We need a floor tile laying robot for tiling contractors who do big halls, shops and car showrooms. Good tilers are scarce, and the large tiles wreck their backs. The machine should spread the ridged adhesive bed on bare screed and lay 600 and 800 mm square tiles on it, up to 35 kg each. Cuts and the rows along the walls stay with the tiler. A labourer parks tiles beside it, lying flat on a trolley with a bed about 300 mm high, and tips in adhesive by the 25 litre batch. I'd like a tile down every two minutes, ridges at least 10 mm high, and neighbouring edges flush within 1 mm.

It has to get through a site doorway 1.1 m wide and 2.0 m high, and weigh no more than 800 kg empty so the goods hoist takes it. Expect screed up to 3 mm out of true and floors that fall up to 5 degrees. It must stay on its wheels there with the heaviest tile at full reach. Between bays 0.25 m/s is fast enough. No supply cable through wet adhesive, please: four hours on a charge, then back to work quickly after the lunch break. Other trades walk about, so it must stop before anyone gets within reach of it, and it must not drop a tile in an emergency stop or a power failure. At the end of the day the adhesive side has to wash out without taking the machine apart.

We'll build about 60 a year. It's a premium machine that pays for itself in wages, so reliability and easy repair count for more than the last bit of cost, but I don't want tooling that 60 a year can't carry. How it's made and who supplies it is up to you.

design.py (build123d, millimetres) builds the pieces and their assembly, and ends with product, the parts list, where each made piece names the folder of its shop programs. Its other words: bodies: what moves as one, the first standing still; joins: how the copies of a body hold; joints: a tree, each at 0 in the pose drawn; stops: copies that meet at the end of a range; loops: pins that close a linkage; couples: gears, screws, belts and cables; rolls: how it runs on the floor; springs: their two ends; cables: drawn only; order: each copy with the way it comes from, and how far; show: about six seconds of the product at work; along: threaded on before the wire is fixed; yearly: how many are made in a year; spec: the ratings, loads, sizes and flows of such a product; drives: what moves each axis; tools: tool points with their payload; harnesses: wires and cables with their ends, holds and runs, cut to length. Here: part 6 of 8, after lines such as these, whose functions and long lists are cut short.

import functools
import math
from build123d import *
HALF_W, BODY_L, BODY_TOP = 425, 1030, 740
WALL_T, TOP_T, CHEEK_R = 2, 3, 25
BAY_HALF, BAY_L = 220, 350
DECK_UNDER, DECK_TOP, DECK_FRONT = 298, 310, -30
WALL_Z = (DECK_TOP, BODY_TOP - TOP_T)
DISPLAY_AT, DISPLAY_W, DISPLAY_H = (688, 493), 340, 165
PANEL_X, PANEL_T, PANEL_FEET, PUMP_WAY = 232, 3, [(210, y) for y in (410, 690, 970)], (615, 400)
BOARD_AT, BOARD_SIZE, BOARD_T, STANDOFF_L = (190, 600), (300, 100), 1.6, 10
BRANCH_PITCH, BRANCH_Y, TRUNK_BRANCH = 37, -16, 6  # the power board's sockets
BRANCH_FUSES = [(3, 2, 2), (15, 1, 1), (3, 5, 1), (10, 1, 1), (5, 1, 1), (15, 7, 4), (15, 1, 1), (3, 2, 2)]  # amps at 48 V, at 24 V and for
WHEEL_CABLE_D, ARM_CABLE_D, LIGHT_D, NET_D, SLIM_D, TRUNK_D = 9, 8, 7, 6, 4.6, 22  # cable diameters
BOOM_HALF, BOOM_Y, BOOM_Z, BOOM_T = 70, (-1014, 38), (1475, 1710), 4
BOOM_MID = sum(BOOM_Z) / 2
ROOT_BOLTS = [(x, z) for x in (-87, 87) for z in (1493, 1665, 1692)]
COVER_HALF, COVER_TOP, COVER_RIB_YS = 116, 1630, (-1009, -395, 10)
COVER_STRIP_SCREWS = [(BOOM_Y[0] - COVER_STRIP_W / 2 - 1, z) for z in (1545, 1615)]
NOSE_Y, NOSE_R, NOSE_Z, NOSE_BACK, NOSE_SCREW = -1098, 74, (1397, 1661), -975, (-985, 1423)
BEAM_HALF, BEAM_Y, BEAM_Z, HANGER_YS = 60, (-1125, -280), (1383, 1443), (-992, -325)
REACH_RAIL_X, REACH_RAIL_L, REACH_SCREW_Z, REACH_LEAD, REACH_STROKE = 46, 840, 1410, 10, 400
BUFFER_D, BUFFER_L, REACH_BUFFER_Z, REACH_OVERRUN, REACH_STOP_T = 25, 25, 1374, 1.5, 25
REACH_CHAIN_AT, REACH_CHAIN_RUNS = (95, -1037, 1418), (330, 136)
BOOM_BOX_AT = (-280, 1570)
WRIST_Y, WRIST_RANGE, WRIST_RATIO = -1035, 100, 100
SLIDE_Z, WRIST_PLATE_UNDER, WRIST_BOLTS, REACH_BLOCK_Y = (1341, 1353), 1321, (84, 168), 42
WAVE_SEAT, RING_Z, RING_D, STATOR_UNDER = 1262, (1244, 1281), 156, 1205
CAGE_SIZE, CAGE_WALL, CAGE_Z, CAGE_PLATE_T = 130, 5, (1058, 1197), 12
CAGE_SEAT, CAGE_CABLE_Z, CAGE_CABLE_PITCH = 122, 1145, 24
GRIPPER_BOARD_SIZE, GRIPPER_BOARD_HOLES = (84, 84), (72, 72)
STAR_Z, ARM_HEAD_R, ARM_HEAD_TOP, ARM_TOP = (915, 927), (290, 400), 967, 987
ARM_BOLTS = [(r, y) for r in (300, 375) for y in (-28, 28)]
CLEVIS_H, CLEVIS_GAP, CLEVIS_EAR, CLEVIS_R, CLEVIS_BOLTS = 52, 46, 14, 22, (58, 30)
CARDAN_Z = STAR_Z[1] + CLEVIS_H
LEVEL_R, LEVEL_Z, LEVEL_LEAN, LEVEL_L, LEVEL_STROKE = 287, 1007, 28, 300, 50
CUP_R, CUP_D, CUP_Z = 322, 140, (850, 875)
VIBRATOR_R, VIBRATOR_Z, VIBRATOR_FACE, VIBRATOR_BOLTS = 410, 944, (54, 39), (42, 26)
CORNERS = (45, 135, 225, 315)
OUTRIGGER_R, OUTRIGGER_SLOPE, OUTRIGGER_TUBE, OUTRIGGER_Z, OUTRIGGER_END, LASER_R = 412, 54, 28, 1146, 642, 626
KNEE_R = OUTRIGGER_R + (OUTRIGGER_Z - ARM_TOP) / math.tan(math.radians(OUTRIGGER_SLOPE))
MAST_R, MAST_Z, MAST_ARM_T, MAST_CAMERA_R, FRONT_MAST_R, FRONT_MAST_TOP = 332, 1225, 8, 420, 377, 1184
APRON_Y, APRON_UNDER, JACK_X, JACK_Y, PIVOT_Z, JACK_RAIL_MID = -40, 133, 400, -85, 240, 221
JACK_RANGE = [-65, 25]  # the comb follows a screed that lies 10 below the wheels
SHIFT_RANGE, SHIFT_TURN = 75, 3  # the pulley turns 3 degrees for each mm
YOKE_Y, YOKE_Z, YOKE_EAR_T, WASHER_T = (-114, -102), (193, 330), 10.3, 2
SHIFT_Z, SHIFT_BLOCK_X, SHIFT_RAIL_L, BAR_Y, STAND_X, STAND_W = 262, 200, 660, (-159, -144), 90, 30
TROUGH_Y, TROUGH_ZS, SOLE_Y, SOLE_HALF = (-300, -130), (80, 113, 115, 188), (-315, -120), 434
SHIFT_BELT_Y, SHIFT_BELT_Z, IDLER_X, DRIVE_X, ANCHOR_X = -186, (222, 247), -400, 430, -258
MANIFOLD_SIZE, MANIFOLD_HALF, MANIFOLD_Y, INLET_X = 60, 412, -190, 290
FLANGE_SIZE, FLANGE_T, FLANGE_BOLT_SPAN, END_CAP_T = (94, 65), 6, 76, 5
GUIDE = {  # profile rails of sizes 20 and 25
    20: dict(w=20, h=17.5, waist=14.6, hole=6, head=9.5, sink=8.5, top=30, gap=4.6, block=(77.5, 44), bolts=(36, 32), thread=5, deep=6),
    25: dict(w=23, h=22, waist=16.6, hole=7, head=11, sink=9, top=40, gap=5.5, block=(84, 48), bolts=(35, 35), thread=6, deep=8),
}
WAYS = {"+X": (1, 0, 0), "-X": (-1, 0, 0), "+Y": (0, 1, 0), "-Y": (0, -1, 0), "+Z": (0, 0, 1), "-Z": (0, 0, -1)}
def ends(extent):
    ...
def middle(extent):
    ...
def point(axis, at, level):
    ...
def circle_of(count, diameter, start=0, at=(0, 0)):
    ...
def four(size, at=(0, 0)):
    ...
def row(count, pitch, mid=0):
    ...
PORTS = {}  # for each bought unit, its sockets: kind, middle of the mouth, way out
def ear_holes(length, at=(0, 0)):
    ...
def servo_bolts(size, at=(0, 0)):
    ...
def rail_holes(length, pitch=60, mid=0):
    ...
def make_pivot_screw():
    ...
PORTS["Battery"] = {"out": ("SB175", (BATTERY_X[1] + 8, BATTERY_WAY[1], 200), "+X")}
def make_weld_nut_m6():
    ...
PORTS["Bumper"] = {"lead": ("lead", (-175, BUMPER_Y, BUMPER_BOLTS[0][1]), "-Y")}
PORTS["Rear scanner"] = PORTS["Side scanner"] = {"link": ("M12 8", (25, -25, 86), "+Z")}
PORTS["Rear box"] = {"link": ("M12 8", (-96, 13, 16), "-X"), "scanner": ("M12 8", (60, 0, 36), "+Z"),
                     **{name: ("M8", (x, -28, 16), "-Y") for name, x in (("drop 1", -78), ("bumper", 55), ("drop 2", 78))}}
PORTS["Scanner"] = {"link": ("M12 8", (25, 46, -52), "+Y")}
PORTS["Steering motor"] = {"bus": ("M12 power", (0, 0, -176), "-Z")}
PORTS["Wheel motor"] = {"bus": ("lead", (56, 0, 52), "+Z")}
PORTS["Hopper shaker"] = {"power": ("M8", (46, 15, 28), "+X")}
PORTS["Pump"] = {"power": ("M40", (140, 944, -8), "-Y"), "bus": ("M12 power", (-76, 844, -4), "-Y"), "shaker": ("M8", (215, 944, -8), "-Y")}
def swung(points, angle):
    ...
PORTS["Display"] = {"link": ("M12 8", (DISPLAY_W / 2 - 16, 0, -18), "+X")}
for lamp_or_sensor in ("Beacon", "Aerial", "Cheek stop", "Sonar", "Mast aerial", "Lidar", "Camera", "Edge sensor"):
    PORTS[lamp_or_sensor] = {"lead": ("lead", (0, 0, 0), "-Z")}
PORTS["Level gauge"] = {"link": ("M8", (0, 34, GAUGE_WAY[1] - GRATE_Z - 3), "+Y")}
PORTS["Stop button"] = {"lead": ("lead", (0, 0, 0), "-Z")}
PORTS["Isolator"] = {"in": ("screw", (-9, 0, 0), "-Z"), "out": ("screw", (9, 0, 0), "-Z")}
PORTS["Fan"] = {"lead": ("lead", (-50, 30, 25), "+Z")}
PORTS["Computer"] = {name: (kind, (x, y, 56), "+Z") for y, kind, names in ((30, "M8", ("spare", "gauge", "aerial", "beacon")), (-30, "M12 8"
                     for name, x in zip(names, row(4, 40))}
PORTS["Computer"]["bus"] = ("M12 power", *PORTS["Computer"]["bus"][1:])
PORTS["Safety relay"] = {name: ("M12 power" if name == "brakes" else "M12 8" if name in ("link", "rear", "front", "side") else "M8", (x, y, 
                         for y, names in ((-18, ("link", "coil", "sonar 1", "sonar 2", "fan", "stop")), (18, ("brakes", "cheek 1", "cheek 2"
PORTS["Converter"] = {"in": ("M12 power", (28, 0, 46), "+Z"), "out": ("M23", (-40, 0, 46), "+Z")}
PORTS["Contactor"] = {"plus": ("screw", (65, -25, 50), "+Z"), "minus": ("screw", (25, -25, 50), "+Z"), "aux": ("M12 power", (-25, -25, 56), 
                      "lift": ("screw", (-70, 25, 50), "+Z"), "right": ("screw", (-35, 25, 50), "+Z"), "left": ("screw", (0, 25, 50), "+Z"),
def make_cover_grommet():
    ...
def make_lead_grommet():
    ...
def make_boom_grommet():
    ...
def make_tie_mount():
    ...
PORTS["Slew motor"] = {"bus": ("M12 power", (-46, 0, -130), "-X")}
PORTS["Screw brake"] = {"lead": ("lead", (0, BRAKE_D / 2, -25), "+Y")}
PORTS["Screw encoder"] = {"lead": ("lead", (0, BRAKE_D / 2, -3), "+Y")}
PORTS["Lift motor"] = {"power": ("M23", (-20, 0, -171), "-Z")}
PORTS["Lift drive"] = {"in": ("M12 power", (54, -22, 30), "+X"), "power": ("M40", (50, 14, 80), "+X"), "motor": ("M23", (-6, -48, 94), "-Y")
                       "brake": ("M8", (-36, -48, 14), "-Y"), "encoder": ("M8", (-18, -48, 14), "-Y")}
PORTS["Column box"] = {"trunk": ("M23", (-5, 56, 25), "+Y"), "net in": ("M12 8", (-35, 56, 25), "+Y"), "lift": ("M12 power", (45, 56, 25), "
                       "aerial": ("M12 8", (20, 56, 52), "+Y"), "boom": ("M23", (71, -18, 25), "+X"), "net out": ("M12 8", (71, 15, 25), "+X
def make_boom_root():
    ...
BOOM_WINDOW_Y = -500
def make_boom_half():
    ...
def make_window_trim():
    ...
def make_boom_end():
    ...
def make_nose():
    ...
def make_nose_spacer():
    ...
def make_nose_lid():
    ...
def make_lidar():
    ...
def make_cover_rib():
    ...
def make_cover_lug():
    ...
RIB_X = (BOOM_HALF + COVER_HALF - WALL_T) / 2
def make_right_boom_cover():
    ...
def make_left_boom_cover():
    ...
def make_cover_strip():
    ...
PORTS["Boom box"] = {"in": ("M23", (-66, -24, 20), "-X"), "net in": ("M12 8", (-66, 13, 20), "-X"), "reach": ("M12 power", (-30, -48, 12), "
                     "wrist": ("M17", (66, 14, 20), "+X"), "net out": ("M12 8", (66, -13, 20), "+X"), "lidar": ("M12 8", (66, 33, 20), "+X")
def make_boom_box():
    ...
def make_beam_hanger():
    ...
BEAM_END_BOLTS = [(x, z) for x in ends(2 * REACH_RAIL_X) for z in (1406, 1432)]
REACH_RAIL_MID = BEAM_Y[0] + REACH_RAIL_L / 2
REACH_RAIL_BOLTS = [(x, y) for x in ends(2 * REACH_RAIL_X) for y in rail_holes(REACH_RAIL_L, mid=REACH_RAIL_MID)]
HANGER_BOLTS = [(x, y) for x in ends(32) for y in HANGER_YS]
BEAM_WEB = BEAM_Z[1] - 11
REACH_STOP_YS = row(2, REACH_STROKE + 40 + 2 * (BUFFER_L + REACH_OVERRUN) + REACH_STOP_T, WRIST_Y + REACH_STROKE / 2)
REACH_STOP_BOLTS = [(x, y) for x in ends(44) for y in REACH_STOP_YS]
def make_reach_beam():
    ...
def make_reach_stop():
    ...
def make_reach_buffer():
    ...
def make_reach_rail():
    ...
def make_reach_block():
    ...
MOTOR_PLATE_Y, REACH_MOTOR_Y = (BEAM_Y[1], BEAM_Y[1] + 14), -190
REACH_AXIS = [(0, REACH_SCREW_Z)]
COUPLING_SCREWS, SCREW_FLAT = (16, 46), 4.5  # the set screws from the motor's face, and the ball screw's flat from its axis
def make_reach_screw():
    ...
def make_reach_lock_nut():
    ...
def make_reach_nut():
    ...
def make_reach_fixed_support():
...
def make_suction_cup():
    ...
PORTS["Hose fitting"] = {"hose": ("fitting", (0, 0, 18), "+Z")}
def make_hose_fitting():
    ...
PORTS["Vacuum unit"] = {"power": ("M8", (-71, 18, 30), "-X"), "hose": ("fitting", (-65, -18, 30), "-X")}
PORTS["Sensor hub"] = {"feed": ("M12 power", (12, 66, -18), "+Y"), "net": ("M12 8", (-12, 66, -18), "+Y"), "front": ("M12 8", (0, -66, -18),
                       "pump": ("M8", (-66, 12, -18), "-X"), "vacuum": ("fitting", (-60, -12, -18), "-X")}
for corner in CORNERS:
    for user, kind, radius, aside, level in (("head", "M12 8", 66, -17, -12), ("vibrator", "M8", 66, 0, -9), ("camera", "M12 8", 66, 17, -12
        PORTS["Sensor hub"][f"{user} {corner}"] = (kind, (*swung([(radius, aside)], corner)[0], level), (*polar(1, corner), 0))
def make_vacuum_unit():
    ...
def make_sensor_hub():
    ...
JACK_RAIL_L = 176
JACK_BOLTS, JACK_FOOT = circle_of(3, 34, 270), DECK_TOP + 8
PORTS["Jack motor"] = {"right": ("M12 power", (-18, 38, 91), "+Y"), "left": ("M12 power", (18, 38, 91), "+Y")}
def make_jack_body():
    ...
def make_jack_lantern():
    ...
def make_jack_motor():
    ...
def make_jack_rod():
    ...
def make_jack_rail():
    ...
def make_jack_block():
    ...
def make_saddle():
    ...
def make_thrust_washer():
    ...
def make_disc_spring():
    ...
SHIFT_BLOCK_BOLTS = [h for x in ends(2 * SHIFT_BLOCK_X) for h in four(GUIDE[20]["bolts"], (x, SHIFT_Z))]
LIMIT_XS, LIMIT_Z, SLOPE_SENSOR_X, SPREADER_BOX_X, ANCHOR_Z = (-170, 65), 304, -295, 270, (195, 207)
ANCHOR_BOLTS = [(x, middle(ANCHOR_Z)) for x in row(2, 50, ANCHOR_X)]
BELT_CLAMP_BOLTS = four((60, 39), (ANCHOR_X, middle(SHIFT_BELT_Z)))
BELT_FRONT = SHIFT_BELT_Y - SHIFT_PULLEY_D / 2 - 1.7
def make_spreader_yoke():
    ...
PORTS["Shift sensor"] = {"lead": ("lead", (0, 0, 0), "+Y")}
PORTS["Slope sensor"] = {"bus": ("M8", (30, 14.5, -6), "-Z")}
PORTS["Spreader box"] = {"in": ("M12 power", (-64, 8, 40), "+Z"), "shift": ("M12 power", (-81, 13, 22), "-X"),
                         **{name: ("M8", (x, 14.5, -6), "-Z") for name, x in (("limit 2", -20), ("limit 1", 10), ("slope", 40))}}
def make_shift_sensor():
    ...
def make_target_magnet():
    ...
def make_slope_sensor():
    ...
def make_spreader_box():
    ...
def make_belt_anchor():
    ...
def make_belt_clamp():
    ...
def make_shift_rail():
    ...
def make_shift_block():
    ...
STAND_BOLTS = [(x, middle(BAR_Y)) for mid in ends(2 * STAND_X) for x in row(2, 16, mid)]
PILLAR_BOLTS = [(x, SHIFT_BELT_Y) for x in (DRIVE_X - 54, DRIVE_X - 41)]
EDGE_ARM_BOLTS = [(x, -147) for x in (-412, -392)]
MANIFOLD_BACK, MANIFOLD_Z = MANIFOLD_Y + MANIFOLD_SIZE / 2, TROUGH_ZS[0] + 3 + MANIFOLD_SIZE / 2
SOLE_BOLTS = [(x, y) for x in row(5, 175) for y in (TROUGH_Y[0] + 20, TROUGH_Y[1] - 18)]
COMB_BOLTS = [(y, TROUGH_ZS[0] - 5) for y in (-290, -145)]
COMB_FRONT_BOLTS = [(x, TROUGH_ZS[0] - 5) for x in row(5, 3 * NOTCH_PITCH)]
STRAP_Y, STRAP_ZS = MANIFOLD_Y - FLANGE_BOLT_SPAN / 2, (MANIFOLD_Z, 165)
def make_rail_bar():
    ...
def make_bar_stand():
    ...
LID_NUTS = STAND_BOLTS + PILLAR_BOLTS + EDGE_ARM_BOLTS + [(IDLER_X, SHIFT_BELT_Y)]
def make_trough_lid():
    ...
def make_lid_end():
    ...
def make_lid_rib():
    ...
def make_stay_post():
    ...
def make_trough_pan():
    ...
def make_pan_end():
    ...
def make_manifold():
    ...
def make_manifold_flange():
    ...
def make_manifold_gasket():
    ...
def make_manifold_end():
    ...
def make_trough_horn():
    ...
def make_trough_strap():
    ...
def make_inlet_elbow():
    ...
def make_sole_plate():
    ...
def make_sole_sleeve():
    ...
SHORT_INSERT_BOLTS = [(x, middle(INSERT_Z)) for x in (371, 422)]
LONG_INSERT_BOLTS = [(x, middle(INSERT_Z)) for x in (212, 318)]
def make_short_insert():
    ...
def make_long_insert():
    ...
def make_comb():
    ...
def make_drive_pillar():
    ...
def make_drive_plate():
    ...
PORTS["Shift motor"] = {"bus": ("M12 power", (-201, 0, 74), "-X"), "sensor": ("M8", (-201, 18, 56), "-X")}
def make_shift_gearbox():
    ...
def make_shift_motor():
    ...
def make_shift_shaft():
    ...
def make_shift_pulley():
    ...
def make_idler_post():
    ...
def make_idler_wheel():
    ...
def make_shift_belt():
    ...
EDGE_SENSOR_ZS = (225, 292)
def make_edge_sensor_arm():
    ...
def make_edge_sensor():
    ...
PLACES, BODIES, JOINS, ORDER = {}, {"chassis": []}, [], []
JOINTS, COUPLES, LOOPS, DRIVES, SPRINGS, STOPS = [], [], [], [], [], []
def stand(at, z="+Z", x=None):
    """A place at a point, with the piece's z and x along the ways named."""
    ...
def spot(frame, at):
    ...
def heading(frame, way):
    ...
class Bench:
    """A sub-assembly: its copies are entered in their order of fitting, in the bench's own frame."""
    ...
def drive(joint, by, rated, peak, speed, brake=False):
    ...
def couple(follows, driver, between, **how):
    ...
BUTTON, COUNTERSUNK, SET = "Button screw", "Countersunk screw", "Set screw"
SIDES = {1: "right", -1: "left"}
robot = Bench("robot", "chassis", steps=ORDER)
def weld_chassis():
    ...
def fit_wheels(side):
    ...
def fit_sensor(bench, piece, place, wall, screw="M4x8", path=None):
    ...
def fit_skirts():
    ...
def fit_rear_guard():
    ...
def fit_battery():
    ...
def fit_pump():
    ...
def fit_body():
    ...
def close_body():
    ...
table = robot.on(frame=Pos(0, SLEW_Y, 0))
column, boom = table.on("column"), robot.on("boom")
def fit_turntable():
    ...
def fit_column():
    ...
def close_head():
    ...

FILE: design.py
def fit_boom():
    weldment = Bench("boom", "boom")
    root = weldment.put(make_boom_root)
    right = weldment.put(make_boom_half, Pos(0, 0, BOOM_MID), way="+X", far=120, weld=root)
    left = weldment.put(make_boom_half, Pos(0, 0, BOOM_MID) * Rot(0, 180, 0), way="-X", far=120, weld=[root, right])
    weldment.put(make_boom_end, Pos(0, BOOM_Y[0], BOOM_MID), way="-Y", weld=[right, left])
    weldment.put(make_beam_hanger, *[Pos(0, y, 0) for y in HANGER_YS], way="-Z", weld=[right, left])
    weldment.put(make_chain_seat, Pos(0, CHAIN_SEAT_Y, 0), way="-Z", weld=right)
    for side, half in ((1, right), (-1, left)):
        weldment.put(make_cover_rib, *[Pos(side * RIB_X, y, COVER_TOP - WALL_T) for y in COVER_RIB_YS[::2]], way=(side, 0, 0), weld=half)
        weldment.put(make_cover_lug, Pos(side * RIB_X, COVER_RIB_YS[1], COVER_TOP - WALL_T), way=(side, 0, 0), weld=half)
    nose = weldment.put(make_nose, way="-Y", weld=[right, left])
    weldment.put(make_nose_lid, Pos(0, 0, NOSE_Z[1]), weld=nose)
    weldment.put(make_window_trim, Pos(BOOM_HALF, BOOM_WINDOW_Y, BOOM_MID), way="+X")
    weldment.put(make_window_trim, Pos(-BOOM_HALF, BOOM_WINDOW_Y, BOOM_MID) * Rot(0, 180, 0), way="-X")
    weldment.put(make_boom_grommet, stand((0, BOOM_Y[0], BOOM_MID), "-Y"), way=[(0, -40, 0), (0, 0, -260)])
    fit_sensor(weldment, make_lidar, Pos(0, NOSE_Y, NOSE_Z[1] + BOOM_T), BOOM_T)
    boom.fit(weldment, "-Y")
    boom.screws("M10x30", "-Y", BOOM_Y[1], ROOT_BOLTS)
    boom.put(make_boom_box, stand((-BOOM_HALF, *BOOM_BOX_AT), "-X", "-Y"), way="-X")
    boom.screws("M4x8", "-X", -BOOM_HALF - 3, ear_holes(120, BOOM_BOX_AT))

    module, slide_frame = Bench("reach module", "boom"), Pos(0, WRIST_Y, 0)
    module.put(make_reach_beam)
    spindle = Bench("reach screw", "slide")
    screw, nut = spindle.unit([(make_reach_screw, "reach screw"), (make_reach_nut, None, stand((0, WRIST_Y + 20, 0), "-Y"))], Pos(0, 0, REACH_SCREW_Z))
    spindle.put(make_reach_nut_block, slide_frame, way="-Y", far=140)
    spindle.screws("M5x20", "+Y", WRIST_Y + 30, REACH_NUT_BOLTS)
    for side, out in ((1, "+Y"), (-1, "-Y")):
        spindle.put(make_reach_buffer, stand((0, WRIST_Y + side * 20, REACH_BUFFER_Z), out), way=out, far=20)
    module.fit(spindle, "-Z")
    module.put(make_reach_stop, *[Pos(0, y, 0) for y in REACH_STOP_YS], way="-Z", far=90)
    module.screws("M8x30", "+Z", BEAM_Z[1], REACH_STOP_BOLTS)
    blocks, runners = [(make_reach_block, "slide", Pos(WRIST_Y + y - REACH_RAIL_MID, 0, 0)) for y in ends(2 * REACH_BLOCK_Y)], []
    for side in SIDES:
        runners += module.unit([(make_reach_rail, None), *blocks], stand((side * REACH_RAIL_X, REACH_RAIL_MID, BEAM_Z[0]), "-Z", "+Y"), "-Z")[1:]
    module.rail_screws("M5x20", "-Z", BEAM_Z[0] - 9, REACH_RAIL_BOLTS, lambda x, y: y < WRIST_Y + 100, runners, (0, 300, 0))
    beam_end = Bench("beam end", "boom")
    beam_end.put(make_reach_floating_support, Pos(0, BEAM_Y[0], REACH_SCREW_Z), way="+Y", far=20, glue=beam_end.put(make_beam_end_plate))  # retaining compound
    module.fit(beam_end, "-Y")
    module.screws("M6x16", "-Y", BEAM_Y[0] - 5, BEAM_END_BOLTS)
    module.put(make_reach_motor_plate, way="+Y")
    module.screws("M6x20", "+Y", MOTOR_PLATE_Y[1] - 7, BEAM_END_BOLTS)
    module.put(make_reach_fixed_support, Pos(0, BEAM_Y[1], REACH_SCREW_Z), way="+Y")
    module.screws("M4x20", "+Y", BEAM_Y[1] + 24, circle_of(4, 44, 45, REACH_AXIS[0]))
    module.on("reach screw").put(make_reach_lock_nut, stand((0, BEAM_Y[1] + 24.05, REACH_SCREW_Z), "+Y"), way="+Y")
    face = stand((0, REACH_MOTOR_Y, REACH_SCREW_Z), "-Y")
    shaft = module.on("reach screw", face)
    shaft.put(make_reach_coupling, way="-Z")
    shaft.screws("M5x8", "-Y", -SCREW_FLAT - 8, [(0, COUPLING_SCREWS[1])], SET)
    module.put(make_coupling_housing, Pos(0, 0, REACH_SCREW_Z), way="+Y", far=90)
    motor = module.unit([(make_reach_motor, None), (make_reach_rotor, "reach screw")], face, "+Y")
    module.screws("M5x95", "+Y", REACH_MOTOR_Y + 8, servo_bolts(60, REACH_AXIS[0]))
    shaft.screws("M5x8", "-Y", -15, [(0, COUPLING_SCREWS[0])], SET, far=40)
    boom.fit(module, "-Z")
    boom.screws("M8x25", "-Z", BEAM_WEB + 7, HANGER_BOLTS, far=130)
    for side, out in ((1, "+X"), (-1, "-X")):
        boom.put(make_nose_spacer, stand((side * BEAM_HALF, *NOSE_SCREW), out), way="+Y")
        boom.screws("M4x25", out, side * NOSE_R, [NOSE_SCREW], COUNTERSUNK)
    slide = robot.on("slide", slide_frame)
    slide.put(make_slide_plate, way="-Z")
    slide.screws("M5x12", "-Z", SLIDE_Z[0] + 5.5, REACH_BLOCK_BOLTS)
    slide.screws("M6x16", "-Z", SLIDE_Z[0] + 7, NUT_BLOCK_BOLTS)
    slide.put(make_reach_chain_tow, way="+Y")
    slide.screws("M5x12", "+Y", 103, [(x, middle(SLIDE_Z)) for x, _ in SLIDE_TOW_BOLTS])
    boom.unit([(make_reach_chain, None), (make_reach_chain_end, "slide")], stand(REACH_CHAIN_AT, "+X"), way="+X")
    boom.screws("M4x12", "-Z", CHAIN_SEAT_Z - 6, [(x, CHAIN_SEAT_Y) for x in row(2, 24, REACH_CHAIN_AT[0])])
    robot.on("slide").screws("M4x12", "-Z", CHAIN_TOW_Z - 3, [(x, CHAIN_TOW_Y) for x in row(2, 24, REACH_CHAIN_AT[0])])
    boom.joint("reach", "slide", "slide", (0, WRIST_Y, BEAM_Z[0]), "-Y", [-REACH_STROKE, 0])
    boom.joint("reach screw", "hinge", "reach screw", (0, BEAM_Y[1], REACH_SCREW_Z), "-Y")
    couple("reach screw", "reach", [screw, nut], ratio=-360 / REACH_LEAD, unit=True)
    drive("reach", motor, 700, 2000, 200, True)


def close_boom():
    for angle in (90, 180):
        fit_cage_cover(robot.on("wrist", GRIPPER), make_cage_cover, angle)
    boom.put(make_reach_motor_cover, way="-Z", far=80)
    for side, out, cover in ((1, "+X", make_right_boom_cover), (-1, "-X", make_left_boom_cover)):
        boom.screws("M5x10", out, side * MOTOR_COVER_HALF, [(middle(MOTOR_PLATE_Y), z) for z in (1395, 1432)], BUTTON)
        boom.put(cover, way=out)
        boom.screws("M5x10", "+Z", COVER_TOP, [(side * RIB_X, y) for y in COVER_RIB_YS], BUTTON)
        boom.put(make_cover_strip, Pos(side * (NOSE_R + WALL_T / 2) - WALL_T / 2, 0, 0), way=out)
        boom.screws("M4x6", out, side * (NOSE_R + WALL_T), COVER_STRIP_SCREWS, BUTTON)


def bushed_clevis(name, body, frame):
    """A clevis with its two bushes; the frame's origin is the middle of the joint, and the pins lie along its y."""
    bench = Bench(name, body, frame)
    clevis = bench.put(make_clevis, Pos(0, 0, -CLEVIS_H))
    for side, out, inward in ((1, "+Y", "-Y"), (-1, "-Y", "+Y")):
        bench.put(make_clevis_bush, stand((0, side * CLEVIS_GAP / 2, 0), out), way=inward, far=18, press=clevis)
    return bench


def pin_cross(bench, axis, onward=()):
    for side, out in ((1, "+" + axis), (-1, "-" + axis)):
        bench.put(make_pivot_screw, stand(point(axis, (0, 0), side * CROSS / 2), out), way=[point(axis, (0, 0), side * 80), *onward] if onward else out, far=34)


HANGING = stand((0, 0, 0), "-Z", "+Y")  # the upper clevis of a cardan joint
GRIPPER = Pos(0, WRIST_Y, 0)


def fit_cage_cover(bench, cover, angle, grommets=()):
    side = bench.on(frame=Rot(0, 0, angle))
    side.put(cover, way="+Y", far=20)
    side.screws("M3x6", "+Y", CAGE_SIZE / 2 + WALL_T, CAGE_COVER_BOLTS)
    for piece, x in grommets:
        side.put(piece, stand((x, CAGE_SIZE / 2, CAGE_CABLE_Z), "+Y"), way="+Y", far=20)


def fit_wrist():
    wrist = Bench("wrist", "wrist", GRIPPER)
    slide, rotor = wrist.on("slide"), wrist.on("wrist rotor")
    wrist.put(make_wrist_housing)
    housing, _, generator = wrist.unit([(make_wave_housing, None), (make_wave_output, "slide"), (make_wave_input_shaft, "wrist rotor")], Pos(0, 0, WAVE_SEAT))
    wrist.screws("M4x16", "+Z", WAVE_SEAT + 9, circle_of(12, 102))
    for angle in LEVEL_ANGLES:
        wrist.put(make_cylinder_lug, Rot(0, 0, angle))
        wrist.screws("M8x35", "+Z", RING_Z[1] + 23, swung(LUG_BOLTS, angle))
    slide.put(make_wrist_neck)
    slide.unit([(make_slip_ring, None), (make_slip_ring_rotor, "wrist")], far=170)
    slide.screws("M3x10", "+Z", NECK_FLOOR + 3, SLIP_RING_BOLTS, far=50)
    slide.put(make_wrist_plate)
    slide.screws("M4x55", "+Z", SLIDE_Z[0] - 8, NECK_BOLTS)
    shaft = rotor.put(make_rotor_shaft, way="-Z", far=80)
    rotor.screws("M3x50", "-Z", SHAFT_UNDER, circle_of(6, 35.5))
    magnets = rotor.put(make_wrist_rotor, Pos(0, 0, WAVE_INPUT - 20), way="-Z", far=80, glue=shaft)
    stator = Bench("wrist stator", "wrist", GRIPPER)
    winding = stator.put(make_wrist_stator, Pos(0, 0, STATOR_UNDER + 2), glue=stator.put(make_stator_housing))
    wrist.fit(stator, "-Z")
    wrist.put(make_clamp_ring, Pos(0, 0, RING_Z[0] - 8), way="-Z", far=90)
    wrist.screws("M5x16", "-Z", RING_Z[0] - 8, circle_of(18, 136))
    wrist.put(make_brake_plate, way="-Z")
    wrist.put(make_cage_lid, Pos(0, 0, CAGE_PLATE_ZS[1]), way="-Z")
    wrist.screws("M5x30", "-Z", CAGE_Z[1] - CAGE_PLATE_T, circle_of(4, 112, 45))
    _, disc = wrist.unit([(make_wrist_brake, None), (make_brake_disc, "wrist rotor")], Pos(0, 0, WRIST_BRAKE_Z[1]), "-Z")
    JOINS.append([disc, shaft, "glue"])  # retaining compound, as for the rotor and the stator
    wrist.put(make_slip_ring_driver, Pos(0, 0, WRIST_BRAKE_Z[0]), way="-Z")
    wrist.screws("M4x30", "-Z", WRIST_BRAKE_Z[0] - 2, WRIST_BRAKE_BOLTS)

    floor = Bench("cage floor", "wrist", GRIPPER)
    floor.put(make_cage_floor, Pos(0, 0, CAGE_PLATE_ZS[0]))
    floor.put(make_load_cell, way="-Z")
    floor.screws("M6x16", "+Z", CAGE_Z[0] + 5, CELL_BOLTS)
    floor.put(make_cardan_skirt, way="-Z")
    floor.screws("M4x16", "+Z", CAGE_Z[0] + 7, SKIRT_BOLTS)
    centre = Pos(0, 0, CARDAN_Z)
    floor.fit(bushed_clevis("centre upper clevis", "wrist", GRIPPER * centre * HANGING), "-Z")
    floor.screws("M6x20", "-Z", CELL_UNDER - 10, four(CLEVIS_BOLTS[::-1]))
    floor.on("centre cross").put(make_cardan_cross, centre, way="-Z")
    pin_cross(floor.on("centre cross", centre), "X")
    top = CAGE_Z[0] + CAGE_PLATE_T
    floor.put(make_board_spacer, *[Pos(*at, top) for at in four(GRIPPER_BOARD_HOLES)], far=20)
    floor.put(make_gripper_board, Pos(0, 0, top + 8))
    floor.screws("M3x6", "+Z", top + 8 + BOARD_T, four(GRIPPER_BOARD_HOLES))
    wrist.put(make_cage, way="-Z")
    wrist.fit(floor, "-Z")
    for way in ("+X", "-X", "+Y", "-Y"):
        wrist.screws("M5x12", way, sum(WAYS[way]) * CAGE_SIZE / 2, [(u, z) for u in ends(50) for z in CAGE_PLATE_ZS], BUTTON)
    fit_cage_cover(wrist, make_rear_cable_cover, 0, zip((make_lead_grommet, make_cover_grommet, make_cover_grommet), row(3, CAGE_CABLE_PITCH)))
    fit_cage_cover(wrist, make_side_cable_cover, 270, [(make_cover_grommet, CAGE_CABLE_PITCH)])
    robot.fit(wrist, "-Z")
    robot.on("slide", GRIPPER).screws("M8x20", "-Z", WRIST_PLATE_UNDER + 11, four(WRIST_BOLTS))
    slide.joint("wrist", "hinge", "wrist", (0, 0, WAVE_SEAT + 12), "+Z", [-WRIST_RANGE, WRIST_RANGE])
    wrist.joint("wrist rotor", "hinge", "wrist rotor", (0, 0, WAVE_SEAT - 15), "+Z")
    couple("wrist rotor", "wrist", [generator, housing], ratio=WRIST_RATIO, unit=True)
    drive("wrist", [winding, magnets], 40, 120, 60, True)


def level_frames(angle):
    """The lower pivot of a levelling cylinder: upright, and leaning with the cylinder."""
    upright = GRIPPER * Rot(0, 0, angle) * Pos(LEVEL_R, 0, LEVEL_Z)
    return upright, upright * Rot(0, -LEVEL_LEAN, 0)


def build_arm(frame, angle):
    arm, top = frame.on(frame=Rot(0, 0, angle)), Bench(f"outrigger {angle}", "cup frame", GRIPPER * Rot(0, 0, angle))
    arm.put(make_arm_head)
    seat = top.put(make_outrigger_seat)
    strut = top.put(make_outrigger_strut, Pos(OUTRIGGER_R, 0, ARM_TOP) * Rot(0, 90 - OUTRIGGER_SLOPE, 0), weld=seat)
    beam = top.put(make_outrigger_beam, Pos(KNEE_R, 0, OUTRIGGER_Z) * Rot(0, 90, 0), way="+X", weld=strut)
    if angle in CORNERS[::2]:
        mast = top.put(make_camera_mast, Pos(MAST_R, 0, 0), weld=seat)
        top.put(make_mast_arm, Pos(0, 0, MAST_Z), weld=mast)
        top.put(make_mast_grommet, stand((MAST_R + 18, 0, MAST_Z - 22), "+X"), way="+X", far=20)
        top.put(make_camera, Pos(MAST_CAMERA_R, 0, MAST_Z + MAST_ARM_T) * Rot(0, 0, 45))
        top.screws("M4x12", "-Z", MAST_Z, circle_of(2, CAMERA_BOLTS, 45, (MAST_CAMERA_R, 0)))
    top.put(make_outrigger_plug, Pos(OUTRIGGER_END, 0, OUTRIGGER_Z), way="+X", press=beam)
    top.unit([(make_laser_gauge, None, Pos(LASER_R, 0, 0)), (make_corner_camera, None)], Pos(0, 0, OUTRIGGER_Z - OUTRIGGER_TUBE / 2), "-Z", 20)
    top.screws("M5x10", "+Z", OUTRIGGER_Z - OUTRIGGER_TUBE / 2 + 2, [(r, 0) for r in HEAD_BOLT_RS], BUTTON, far=50)
    arm.fit(top)
    arm.screws("M6x65", "+Z", ARM_TOP - 6, ARM_BOLTS)
    arm.put(make_cup_damper, *[stand((*at, STAR_Z[0]), "-Z") for at in CUP_BOLTS], way="-Z", far=20)
    arm.put(make_cup_mount, Pos(CUP_R, 0, 0), way="-Z")
    arm.screws("M6x12", "-Z", CUP_SCREW_Z, CUP_BOLTS, far=40)
    arm.put(make_vibrator_arm, way="+X")
    arm.screws("M5x16", "+X", CUP_R + CUP_FLAT + VIBRATOR_ARM_T, VIBRATOR_ARM_BOLTS, far=70)
    end = arm.on(frame=Pos(VIBRATOR_R, 0, VIBRATOR_Z))
    end.put(make_vibrator, way="+X")
    end.screws("M4x35", "+X", 27, four(VIBRATOR_BOLTS))
    arm.put(make_hose_fitting, stand((CUP_R - 37, 0, CUP_PORT_Z), "-X"), way="-X", far=20)
    arm.put(make_suction_cup, Pos(CUP_R, 0, CUP_Z[0]), way="-Z")

def fit_cup_frame():
    names = dict(zip(LEVEL_ANGLES, ("roll", "pitch")))
    for angle, name in names.items():
        upright, leaning = level_frames(angle)
        barrel, rod_body, cross = (f"{name} {part}" for part in ("cylinder", "rod", "cross"))
        leg = Bench(barrel, barrel, leaning)
        cylinder = leg.unit([(make_cylinder, None), (make_cylinder_rod, rod_body)])
        leg.on(rod_body).put(make_rod_collar, Pos(0, 0, ROD_END))
        leg.unit([(make_ball_socket, rod_body), (make_ball_stud, "wrist")], Pos(0, 0, LEVEL_L))
        leg.fit(bushed_clevis(f"{name} upper clevis", barrel, leaning * HANGING), "-Z")
        leg.screws("M6x20", "-Z", CLEVIS_H - 10, four(CLEVIS_BOLTS[::-1]))
        leg.on(cross).put(make_cardan_cross, way="-Z")
        pin_cross(leg.on(cross), "X")
        robot.on(frame=leaning).fit(leg, "-Z")
        robot.on("cup frame", upright).joint(f"{name} foot lean", "hinge", cross, (0, 0, 0), "+Y")
        leg.on(cross).joint(f"{name} foot sway", "hinge", barrel, (0, 0, 0), "+X")
        leg.joint(f"level {name}", "slide", rod_body, (0, 0, ROD_END - 60), "+Z", [-LEVEL_STROKE / 2, LEVEL_STROKE / 2])
        LOOPS.append({"between": [rod_body, "wrist"], "at": spot(leaning, (0, 0, LEVEL_L)), "axis": heading(leaning, "+Z"), "type": "ball"})
        drive(f"level {name}", cylinder, 450, 1000, 25, True)

    frame, centre = Bench("cup frame", "cup frame", GRIPPER), GRIPPER * Pos(0, 0, CARDAN_Z)
    star = frame.put(make_star_plate)
    ring = frame.put(make_star_ring, weld=star)
    frame.put(make_seat_channel, *[Rot(0, 0, angle) for angle in LEVEL_ANGLES], weld=[star, ring])
    frame.put(make_arm_channel, *[Rot(0, 0, angle) for angle in CORNERS], weld=[star, ring])
    frame.fit(bushed_clevis("centre lower clevis", "cup frame", centre))
    frame.screws("M6x20", "+Z", STAR_Z[1] + 10, four(CLEVIS_BOLTS))
    for angle, name in names.items():
        frame.put(make_cylinder_seat, Rot(0, 0, angle))
        frame.fit(bushed_clevis(f"{name} lower clevis", "cup frame", level_frames(angle)[0]))
        frame.screws("M6x50", "+Z", SEAT_TOP + 10, swung(SEAT_BOLTS, angle))
    for angle in CORNERS:
        build_arm(frame, angle)
    frame.put(make_vacuum_unit, Pos(-VACUUM_UNIT_R, 0, STAR_Z[1]))
    frame.screws("M4x12", "+Z", STAR_Z[1] + 3, ear_holes(130, (-VACUUM_UNIT_R, 0)))
    frame.put(make_sensor_hub, Pos(0, 0, STAR_Z[0]), way="-Z")
    frame.screws("M4x45", "-Z", STAR_Z[0] - 34, HUB_BOLTS)
    robot.fit(frame, "-Z", 400)
    pin_cross(robot.on("centre cross", centre), "Y", [(0, 0, 50), (-400, 0, 0)])
    for angle, name in names.items():
        pin_cross(robot.on(f"{name} cross", level_frames(angle)[1]), "Y")
    mast = Bench("front mast", "cup frame", GRIPPER * Rot(0, 0, 270) * Pos(FRONT_MAST_R, 0, 0))
    tube = mast.put(make_front_mast)
    mast.put(make_front_mast_foot, Pos(0, 0, SEAT_TOP), way="-Z", weld=tube)
    mast.put(make_front_mast_cap, Pos(0, 0, FRONT_MAST_TOP), weld=tube)
    mast.put(make_camera, Pos(0, 0, FRONT_MAST_TOP + 4))
    mast.screws("M4x8", "-Z", FRONT_MAST_TOP, circle_of(2, CAMERA_BOLTS))
    robot.fit(mast, "-Y")
    robot.on("cup frame", mast.frame).screws("M6x25", "+Z", SEAT_TOP + 12, MAST_FOOT_BOLTS)
    robot.on("wrist", centre).joint("gripper pitch", "hinge", "centre cross", (0, 0, 0), "+X")
    robot.on("centre cross", centre).joint("gripper roll", "hinge", "cup frame", (0, 0, 0), "+Y")


def fit_spreader():
    for side, hand in SIDES.items():
        body, x = f"{hand} saddle", side * JACK_X
        saddle = robot.on(body)
        _, runner = robot.unit([(make_jack_rail, None), (make_jack_block, body, Pos(PIVOT_Z - JACK_RAIL_MID, 0, 0))], stand((x, APRON_Y, JACK_RAIL_MID), "-Y", "+Z"), "-Y")
        robot.rail_screws("M5x16", "-Y", APRON_Y - 9, [(x, z) for z in rail_holes(JACK_RAIL_L, mid=JACK_RAIL_MID)], lambda x, z: z >= JACK_RAIL_MID, [runner], (0, 0, JACK_RANGE[0]))
        jack = robot.unit([(make_jack_body, None), (make_jack_lantern, None), (make_jack_motor, None), (make_jack_rod, body)], Pos(x, JACK_Y, JACK_FOOT), far=80)
        robot.screws("M5x16", "-Z", DECK_TOP, [(x + u, JACK_Y + v) for u, v in JACK_BOLTS])
        saddle.put(make_saddle, Pos(x, JACK_Y, PIVOT_Z), way="-Z")
        saddle.screws("M5x25", "-Y", JACK_Y - 5, four(GUIDE[20]["bolts"][::-1], (x, PIVOT_Z)))
        saddle.put(make_thrust_washer, stand((x, JACK_Y - 15, PIVOT_Z), "-Y"), way="-Y")
        robot.joint(f"spreader {hand}", "slide", body, (x, APRON_Y - 15, PIVOT_Z), "+Z", JACK_RANGE)
        drive(f"spreader {hand}", [jack[0], jack[3]], 500, 1200, 20, True)

    yoke, trough = Bench("spreader", "spreader yoke"), Bench("trough", "trough")
    pan, lid = Bench("trough pan", "trough"), Bench("trough lid", "trough")
    shells = pan.put(make_trough_pan), lid.put(make_trough_lid)
    for side, out, inward in ((1, "+X", "-X"), (-1, "-X", "+X")):
        pan.put(make_pan_end, Pos(side * (HALF_W - 1.5), 0, 0), way=out, weld=shells[0])
        end = lid.put(make_lid_end, Pos(side * (HALF_W - 1.5), 0, 0), way=out, weld=shells[1])
        lid.put(make_weld_nut_m6, stand((side * (HALF_W - 3), STRAP_Y, STRAP_ZS[1]), inward), way="-Z", far=100, weld=end)
    lid.put(make_trough_horn, *[Pos(x, TROUGH_Y[1], 165) for x in ends(2 * (HALF_W - 15))], way="+Y", weld=shells[1])
    manifold = Bench("manifold", "trough")
    tube = manifold.put(make_manifold)
    mouths = [Pos(0, MANIFOLD_Y, MANIFOLD_Z) * Rot(0, 0, turn) for turn in (0, 180)]
    for mouth in mouths:
        manifold.on(frame=mouth).put(make_manifold_flange, Pos(MANIFOLD_HALF, 0, 0), way="+X", weld=tube)
    manifold.put(make_inlet_elbow, stand((INLET_X, MANIFOLD_BACK, MANIFOLD_Z), "+X", "+Z"), way="+Y", weld=tube)
    pan.fit(manifold)
    JOINS.append([tube, shells[0], "weld"])
    lid.put(make_weld_nut_m6, *[stand((*at, TROUGH_ZS[3] - 3), "-Z", "+Y") for at in LID_NUTS], way="-Z", weld=shells[1])
    lid.put(make_lid_rib, *[Pos(x, 0, 0) for x in ends(2 * STAND_X)], way="-Z", far=80, weld=shells[1])
    lid.put(make_stay_post, *[Pos(*at, TROUGH_ZS[0] + 3) for at in SOLE_BOLTS], way="-Z", far=80, weld=shells[1])
    trough.put(make_sole_plate)
    trough.fit(pan)
    trough.fit(lid, far=130)
    trough.put(make_sole_sleeve, *[Pos(*at, TROUGH_ZS[0] - 10) for at in SOLE_BOLTS], way="-Z", far=30)
    trough.screws("M6x25", "-Z", TROUGH_ZS[0] - 12, SOLE_BOLTS, BUTTON)
    for side, out, mouth in zip(SIDES, ("+X", "-X"), mouths):
        trough.put(make_manifold_gasket, mouth * Pos(MANIFOLD_HALF + FLANGE_T, 0, 0), way=out)
        trough.put(make_manifold_end, mouth * Pos(HALF_W, 0, 0), way=out)
        trough.screws("M6x16", out, side * HALF_W, [(STRAP_Y + FLANGE_BOLT_SPAN, MANIFOLD_Z)], BUTTON)
        trough.put(make_trough_strap, Pos(side * (HALF_W + 1.5), STRAP_Y, 0), way=out)
        trough.screws("M6x16", out, side * (HALF_W + 3), [(STRAP_Y, z) for z in STRAP_ZS], BUTTON)
    trough.put(make_comb, way="-Z")
    trough.screws("M4x12", "-Y", SOLE_Y[0] - 3, COMB_FRONT_BOLTS, BUTTON)
    for insert, bolts in ((make_short_insert, SHORT_INSERT_BOLTS), (make_long_insert, LONG_INSERT_BOLTS)):  # as set for 600 tiles
        trough.put(insert, way="-Z")
        trough.screws("M4x12", "-Y", SOLE_Y[0] - 3, bolts, BUTTON)
    for side, out in ((1, "+X"), (-1, "-X")):
        trough.screws("M4x12", out, side * (SOLE_HALF + 3), COMB_BOLTS, BUTTON)
    top = TROUGH_ZS[3]
    trough.put(make_edge_sensor_arm)
    trough.screws("M6x16", "+Z", top + 6, EDGE_ARM_BOLTS, BUTTON)
    fit_sensor(trough, make_edge_sensor, stand((-432, -147, EDGE_SENSOR_ZS[1]), "-X", "-Z"), 6, "M4x12")
    _, idler = trough.unit([(make_idler_post, None), (make_idler_wheel, "shift idler", Pos(0, 0, SHIFT_BELT_Z[0] - top))], Pos(IDLER_X, SHIFT_BELT_Y, top))
    trough.screws("M6x80", "+Z", SHIFT_BELT_Z[1] + 8, [(IDLER_X, SHIFT_BELT_Y)])
    gearing = Bench("shift drive", "trough", Pos(DRIVE_X, SHIFT_BELT_Y, 264))
    gearbox, _, shaft = gearing.unit([(make_shift_gearbox, None), (make_shift_motor, None), (make_shift_shaft, "shift pulley")])
    hub = SHIFT_BELT_Z[0] - 264 - 12
    driver = gearing.on("shift pulley").put(make_shift_pulley, Pos(0, 0, hub), way="-Z")
    gearing.on("shift pulley").screws("M5x8", "-Y", -15, [(0, hub + 5)], SET)
    trough.put(make_drive_pillar)
    trough.put(make_drive_plate, gearing.frame * Pos(0, 0, -8))
    trough.screws("M6x90", "+Z", 264, PILLAR_BOLTS)
    trough.put(make_bar_stand, *[Pos(x, 0, 0) for x in ends(2 * STAND_X)])

    carried = yoke.on("trough")
    bar = carried.put(make_rail_bar)
    carried.put(make_target_magnet, *[Pos(x, BAR_Y[1] - 2, SHIFT_Z + 15) for x in (LIMIT_XS[0] + 55, LIMIT_XS[1] - 55)], glue=bar)
    _, *runners = carried.unit([(make_shift_rail, None), *[(make_shift_block, "spreader yoke", Pos(x, 0, 0)) for x in ends(2 * SHIFT_BLOCK_X)]], stand((0, BAR_Y[1], SHIFT_Z), "+Y"), "+Y")
    carried.rail_screws("M5x20", "+Y", BAR_Y[1] + 9, [(x, SHIFT_Z) for x in rail_holes(SHIFT_RAIL_L)], lambda x, z: abs(abs(x) - SHIFT_BLOCK_X) < 45, runners, (88, 0, 0))
    yoke.put(make_spreader_yoke, way="+Y")
    yoke.screws("M5x12", "+Y", YOKE_Y[1] - 5.5, SHIFT_BLOCK_BOLTS)
    yoke.put(make_belt_anchor, way="-Y")
    yoke.screws("M5x25", "+Y", YOKE_Y[1], ANCHOR_BOLTS)
    yoke.fit(trough, "-Z", 250)
    carried.screws("M6x100", "+Z", SHIFT_Z + 15, STAND_BOLTS)
    yoke.fit(gearing)
    carried.on(frame=gearing.frame).screws("M5x16", "-Z", -8, servo_bolts(60))
    toothed = carried.put(make_shift_belt, Pos(IDLER_X, SHIFT_BELT_Y, SHIFT_BELT_Z[0]), way="wound")  # endless: laid round the pulley as that goes in, and tensioned by the idler's eccentric
    clamp = yoke.put(make_belt_clamp, Pos(ANCHOR_X, BELT_FRONT + 1.7, middle(SHIFT_BELT_Z)))
    yoke.screws("M4x12", "-Y", BELT_FRONT - 5, BELT_CLAMP_BOLTS)
    yoke.put(make_shift_sensor, *[Pos(x, YOKE_Y[0], LIMIT_Z) for x in LIMIT_XS], way="-Y")
    yoke.screws("M4x20", "+Y", YOKE_Y[1], [(x, LIMIT_Z) for mid in LIMIT_XS for x in row(2, 70, mid)])
    for piece, x, length in ((make_slope_sensor, SLOPE_SENSOR_X, 100), (make_spreader_box, SPREADER_BOX_X, 150)):
        yoke.put(piece, Pos(x, middle(YOKE_Y), YOKE_Z[1]))
        yoke.screws("M4x12", "+Z", YOKE_Z[1] + 3, ear_holes(length, (x, middle(YOKE_Y))))
    robot.fit(yoke, "-Y", 200)
    for side, hand in SIDES.items():
        saddle = robot.on(f"{hand} saddle", stand((side * JACK_X, JACK_Y - 15, PIVOT_Z), "-Y"))
        saddle.put(make_thrust_washer, Pos(0, 0, WASHER_T + YOKE_EAR_T), far=10)
        saddle.put(make_disc_spring, Pos(0, 0, 2 * WASHER_T + YOKE_EAR_T), far=10)
        saddle.put(make_pivot_screw, far=34)
    robot.on("left saddle").joint("spreader slope", "hinge", "spreader yoke", (-JACK_X, middle(YOKE_Y), PIVOT_Z), "+Y")
    LOOPS.append({"between": ["spreader yoke", "right saddle"], "at": [JACK_X, middle(YOKE_Y), PIVOT_Z], "axis": [0, 1, 0], "type": "slot", "along": [1, 0, 0]})
    yoke.joint("spreader shift", "slide", "trough", (0, BAR_Y[1], SHIFT_Z), "+X", [-SHIFT_RANGE, SHIFT_RANGE])
    for body, x, limits in (("shift pulley", DRIVE_X, [-SHIFT_RANGE * SHIFT_TURN, SHIFT_RANGE * SHIFT_TURN]), ("shift idler", IDLER_X, None)):
        carried.joint(body, "hinge", body, (x, SHIFT_BELT_Y, middle(SHIFT_BELT_Z)), "-Z", limits)
    couple("spreader shift", "shift pulley", [clamp, driver], belt=toothed, ratio=1 / SHIFT_TURN)
    couple("shift idler", "shift pulley", [idler, driver], belt=toothed)
    drive("shift pulley", [gearbox, shaft], 6, 12, 150)


weld_chassis()
fit_wheels(1)
fit_wheels(-1)
fit_battery()
fit_skirts()
fit_rear_guard()
fit_turntable()
fit_pump()
fit_body()
fit_column()
fit_boom()
fit_wrist()
fit_cup_frame()
fit_spreader()
close_boom()
close_head()
close_body()


# A way lists ends, holds, free lengths, and points where the fitter leads the cable.

HARNESSES = []
TRUNK = {"kind": "7x1.5 hybrid robot cable with twisted CAN pair and heavier supply core", "d": 9.8, "power": {"+48V": 2.5}}
BOOM = {"kind": "2x2.5+4x0.75 hybrid robot cable with twisted CAN pair", "d": ARM_CABLE_D}
ARM = {"kind": "7x1.0 hybrid robot cable with twisted CAN pair", "d": ARM_CABLE_D}
HEAVY = {"kind": "6x0.5 hybrid robot cable with twisted CAN pair and heavier power pair", "d": WHEEL_CABLE_D, "power": {"+48V": 2.5, "GND": 2.5}}
MEDIUM = {**HEAVY, "d": 7.4, "power": {"+48V": 1.5, "GND": 1.5}}
LIGHT = {"kind": "6x0.75 hybrid robot cable with twisted CAN pair", "d": LIGHT_D}
THIN = {"kind": "6x0.5 hybrid robot cable with twisted CAN pair", "d": 6.2}
POWER = {"kind": "2x6 robot cable", "d": 11.5}
NET = {"kind": "Cat6 yellow robot cable", "d": NET_D}
SLIM = {"kind": "Cat6 slim robot cable", "d": SLIM_D}
SIGNAL = {"kind": "4x0.14 twisted-pair cable", "d": 4}
SENSOR = {"kind": "4x0.25 cable", "d": SLIM_D}
DATA = {"kind": "8x0.25 screened twisted-pair cable", "d": 6}
PAIR = {"kind": "2x2.5 cable", "d": 8.4}
HOSE = {"kind": "PU hose 6x4", "d": 6}
BUS, CORE_COLOURS = ["+48V", "GND", "+24V", "CANH", "CANL", "SAFE"], ("brown", "blue", "red", "white", "black", "grey", "violet")
GRIPPER_NETS = {1: BUS + ["GND"], 2: BUS, 3: BUS, 4: BUS[:5], 5: ["U", "V", "W"], 6: ["COIL", "BRAKE", "+3V3", "GND", "CLOCK", "DATA"], 7: ["+24V_CELL", "GND", "CELL"]}
POWER_NETS = {1: BUS[:2], 10: ["+24V", "GND"], 11: ["+24V_RELAY", "SAFE"],
              **{k + 1: [net if net == "GND" or "CAN" in net else f"{net}_{k}" for net in BUS] + ["GND"] * (k == TRUNK_BRANCH) for k in range(1, len(BRANCH_FUSES) + 1)}}
RIGHT_BOARD, LEFT_BOARD, GRIPPER_BOARD = "Power board-1", "Power board-2", "Gripper board-1"


def together(*loads):
    return tuple(round(sum(amps), 2) for amps in zip(*loads))


# Rated amps at 48 V, at 24 V and on SAFE. A feed is sized for the sum of all that hangs on it.
WHEEL_A, STEERING_A, SLEW_A, JACK_A, SPREADER_A = (5.6, 0.15, 0.5), (3.7, 0.15, 0.05), (4.1, 0.15, 0.5), (1, 0.1, 0.25), (1, 0.5, 0.05)
PUMP_POWER_A, PUMP_A, LIFT_POWER_A, LIFT_A, SCREW_BRAKE_A = 17.8, (0, 0.15, 0.05), 11.1, (0, 0.2, 0.55), 0.83
LIFT_PHASE_A = 20.4  # between the lift's drive and its motor
REACH_A, WRIST_A, CYLINDER_A, HUB_A = (3.7, 0.15, 0.35), (1.2, 0.15, 0.3), (0.35, 0.1, 0.2), (1.25, 3.35, 0)
COMPUTER_A, BOOM_BOX_A, COLUMN_BOX_A = (0, 4.05, 0), (0, 0.55, 0), (0, 0.3, 0)  # hub and boxes with their PoE loads
GRIPPER_A = together(WRIST_A, CYLINDER_A, CYLINDER_A, HUB_A)
BOOM_A = together(GRIPPER_A, REACH_A, BOOM_BOX_A)
LIFT_DRIVE_A = together(LIFT_A, (0, 0.05, SCREW_BRAKE_A))
ARM_A = together(BOOM_A, LIFT_DRIVE_A, COLUMN_BOX_A)
LEFT_A = together(WHEEL_A, STEERING_A, SLEW_A, JACK_A, PUMP_A)
RIGHT_A = together(WHEEL_A, STEERING_A, JACK_A, SPREADER_A, COMPUTER_A, ARM_A)
LINK_A, BOARDS_A = (0, *LEFT_A[1:]), together(LEFT_A, RIGHT_A)
CONVERTER_OUT_A = round(sum(BOARDS_A[1:]), 1)
CONVERTER_IN_A = round(CONVERTER_OUT_A / 2 / 0.92, 1)
PACK_A = round(BOARDS_A[0] + PUMP_POWER_A + LIFT_POWER_A + CONVERTER_IN_A, 1)


def place_of(copy):
    piece, count = copy.rsplit("-", 1)
    return PLACES[piece][int(count) - 1]


def port(copy, name="lead", **more):
    kind, at, way = PORTS[copy.rsplit("-", 1)[0]][name]
    return {"on": copy, "by": kind, "at": spot(place_of(copy), at), "out": heading(place_of(copy), way), **more}


def header(board, number):
    high_current = {"amps": 16} if board != GRIPPER_BOARD and 2 <= number <= len(BRANCH_FUSES) + 1 else {}  # MSTB 2,5 HC
    return {"board": board, "ref": f"J{number}", "fitted_in_place": True, "keyed": "coding pins", **high_current}


def pin_loads(nets, amps):
    """The amps on each pin of a socket: one number for all, or (at 48 V, at 24 V, on SAFE), which return by the GND pins."""
    rails = dict(zip(("+48V", "+24V", "SAFE"), amps), GND=round(sum(amps) / nets.count("GND"), 2)) if isinstance(amps, tuple) else {}
    return [0.1 if net in ("CANH", "CANL", "CLOCK", "DATA", "CELL") else rails.get(net.split("_")[0], amps) for net in nets]


def cores(kind, a, b, amps):
    """A cable with its cores, pin to pin, but for rails that it doesn't use; those with a plug at each end come ready-made."""
    sold, heavier = {key: kind[key] for key in ("kind", "d")}, kind.get("power", {})
    sockets_ = [(GRIPPER_NETS if end["board"] == GRIPPER_BOARD else POWER_NETS)[int(end["ref"][1:])] for end in (a, b) if "board" in end] or [BUS[:2]] * (a["by"] == "screw")
    if not sockets_:
        return {**sold, "amps": max(*amps, round(sum(amps) / (2 if kind is ARM else 1), 2)) if isinstance(amps, tuple) else amps}
    size = lambda net: f" {heavier[rail]} mm2" if (rail := net.split("_")[0]) in heavier else ""
    pins = enumerate(zip(zip(*sockets_), pin_loads(sockets_[0], amps), CORE_COLOURS), 1)
    return {**sold, "cores": [[">".join(dict.fromkeys(names)), str(pin), str(pin), colour + size(names[0]), load] for pin, (names, load, colour) in pins if load]}


def clamp(copy, at, along):
    return {"by": copy, "at": spot(place_of(copy), at), "along": heading(place_of(copy), along)}


def tie(host, at, face, along, path=None):
    """A cable tie on a mount, which is stuck to its host after welding."""
    body = next(name for name, copies in BODIES.items() if host in copies)
    steps = next(steps for steps in [ORDER, *(group["steps"] for group in ORDER if "group" in group)] if any(host in step.get("put", ()) for step in steps))
    bench = Bench("tie", body)
    mount = bench.put(make_tie_mount, stand(at, face, along), way=path or face, far=12, glue=host)
    welded = {host, *(copy for copy, other, kind in JOINS if (other, kind) == (host, "weld"))}
    steps.insert(len(steps) if steps is not ORDER else max(k + 1 for k, step in enumerate(ORDER) if welded & set(step.get("put", ()))), bench.steps[0])
    return lambda diameter: {"tie": mount, "at": spot(place_of(mount), (0, 0, 4.6 + diameter / 2)), "along": list(WAYS[along])}


def harness(name, after, ways, cables=(), wires=()):
    """Each way is (bundle diameter, way) or (bundle diameter, way, words of the run)."""
    ends_, holds, runs = {}, {}, []

    def label(item):
        table, prefix = (holds, "hold") if "along" in item else (ends_, "end")
        if item not in table.values():
            table[f"{prefix}{len(table) + 1}"] = item
        return next(key for key, value in table.items() if value == item)

    for diameter, way, *words in ways:
        via = [item(diameter) if callable(item) else item for item in way]
        runs.append({"via": [label(item) if isinstance(item, dict) else item for item in via], **(words[0] if words else {})})
    HARNESSES.append({"name": name, "after": after, "ends": ends_, "holds": holds, "runs": runs,
                      "cables": [{"from": label(a), "to": label(b), **cores(kind, a, b, amps)} for kind, a, b, amps in cables],
                      "wires": [[net, f"{label(a)}.{m}", f"{label(b)}.{n}", size, amps] for net, a, m, b, n, size, amps in wires]})


def cable(name, after, kind, amps, *way):
    harness(name, after, [(kind["d"], way)], [(kind, way[0], way[-1], amps)])


def under_top(x, y, along, path=None):
    return tie("Body top-1", (x, y, WALL_Z[1]), "-Z", along, path)


def wire_supply():
    battery, switch = port("Battery-1", "out", row=[0, 1, 0]), [port("Isolator-1", name) for name in ("in", "out")]
    plus, minus = port("Contactor-1", "plus"), port("Contactor-1", "minus")
    fork = tie("Deck-1", (352, 715, DECK_TOP), "+Z", "+Y")(23.2)
    harness("Battery", "@body", [(23.2, [battery, 230, (352, 620, 250), (348, 628, 315), fork]), (11.6, [fork, 180, (350, 780, 370), minus]),
                                 (11.6, [fork, 210, tie("Deck-1", (275, 900, DECK_TOP), "+Z", "+Y"), 170, switch[0]])],
            wires=[("BAT+", battery, 1, switch[0], 1, "50 mm2 red", PACK_A), ("GND", battery, 2, minus, 1, "50 mm2 black", PACK_A)])
    harness("Isolator", "@body", [(11.6, [switch[1], 240, (335, 880, 405), plus])], wires=[("BAT+", switch[1], 1, plus, 1, "50 mm2 red", PACK_A)])
    right, left = (port("Contactor-1", hand, row=[0, 0, 1], pitch=10) for hand in SIDES.values())
    on_panel = lambda y, z: tie("Electrical panel-1", (PANEL_X, y, z), "+X", "-Y")
    on_bay = lambda x, z: tie("Bay wall-1", (x, BAY_L + WALL_T, z), "+Y", "-X")
    for name, (amps, *_), way in (("Right feed", RIGHT_A, [right, 205, (310, 700, 510), on_panel(600, 528), 162, on_panel(440, 528), 350, (255, 360, 630), (295, 240, 640), header(RIGHT_BOARD, 1)]),
                                  ("Left feed", LEFT_A, [left, 235, (325, 720, 490), on_panel(600, 503), 182, on_panel(420, 503), 135, on_bay(150, 525), 302, on_bay(-150, 530), 350, (-255, 345, 620), (-295, 240, 640), header(LEFT_BOARD, 1)])):
        harness(name, "@body", [(9.8, way)], wires=[("+48V", way[0], 1, way[-1], 1, "6 mm2 red", amps), ("GND", way[0], 2, way[-1], 2, "6 mm2 black", amps)])
    cable("Converter input", "@body", PAIR, CONVERTER_IN_A, port("Contactor-1", "aux"), 275, (380, 630, 425), port("Converter-1", "in"))
    cable("Converter output", "@body", {"kind": "2x4 cable", "d": 9.8}, CONVERTER_OUT_A, port("Converter-1", "out", exit=[0, -1, 0]), 335, (330, 350, 470), (330, 305, 590), header(RIGHT_BOARD, 10))
    cable("Board link", "@body", LIGHT, LINK_A, header(RIGHT_BOARD, 9), 245, (298, 350, 600), (230, 375, 640), on_bay(150, 660), 302, on_bay(-150, 660), 245, (-230, 375, 640), (-298, 350, 600), header(LEFT_BOARD, 2))
    cable("Computer bus", "@body", LIGHT, (0, 3.8, 0), header(RIGHT_BOARD, 4), 435, (330, 160, 610), (375, 410, 610), port("Computer-1", "bus"))
    cable("Brake supply", "@body", {"kind": "2x1.0 cable", "d": 6.4}, BOARDS_A[2], port("Safety relay-1", "brakes"), 345, (365, 750, 650), (310, 660, 680), under_top(262, 520, "-Y"), 275, (305, 365, 680), header(RIGHT_BOARD, 11))
    cable("Safety link", "@body", DATA, 1.2, port("Computer-1", "safety"), 270, (375, 690, 610), port("Safety relay-1", "link"))
    cable("Contactor coil", "@body", SIGNAL, 0.4, port("Safety relay-1", "coil"), 185, (350, 808, 540), port("Contactor-1", "coil"))
    cable("Stop button", "@body", SIGNAL, 0.1, port("Stop button-1"), 145, (345, 960, 630), port("Safety relay-1", "stop"))
    cable("Fan", "@body", SIGNAL, 0.2, port("Fan-1"), 175, (300, 950, 570), (345, 915, 590), port("Safety relay-1", "fan"))
    cable("Display", "@body", DATA, 0.5, port("Display-1", "link"), 69, tie("Door-1", (HALF_W - WALL_T, 950, DISPLAY_AT[1]), "-X", "+Y"), 305, (350, 985, 470), (270, 950, 520),
          on_panel(860, 555), 162, on_panel(700, 555), 280, (330, 600, 555), (370, 555, 580), port("Computer-1", "display"))
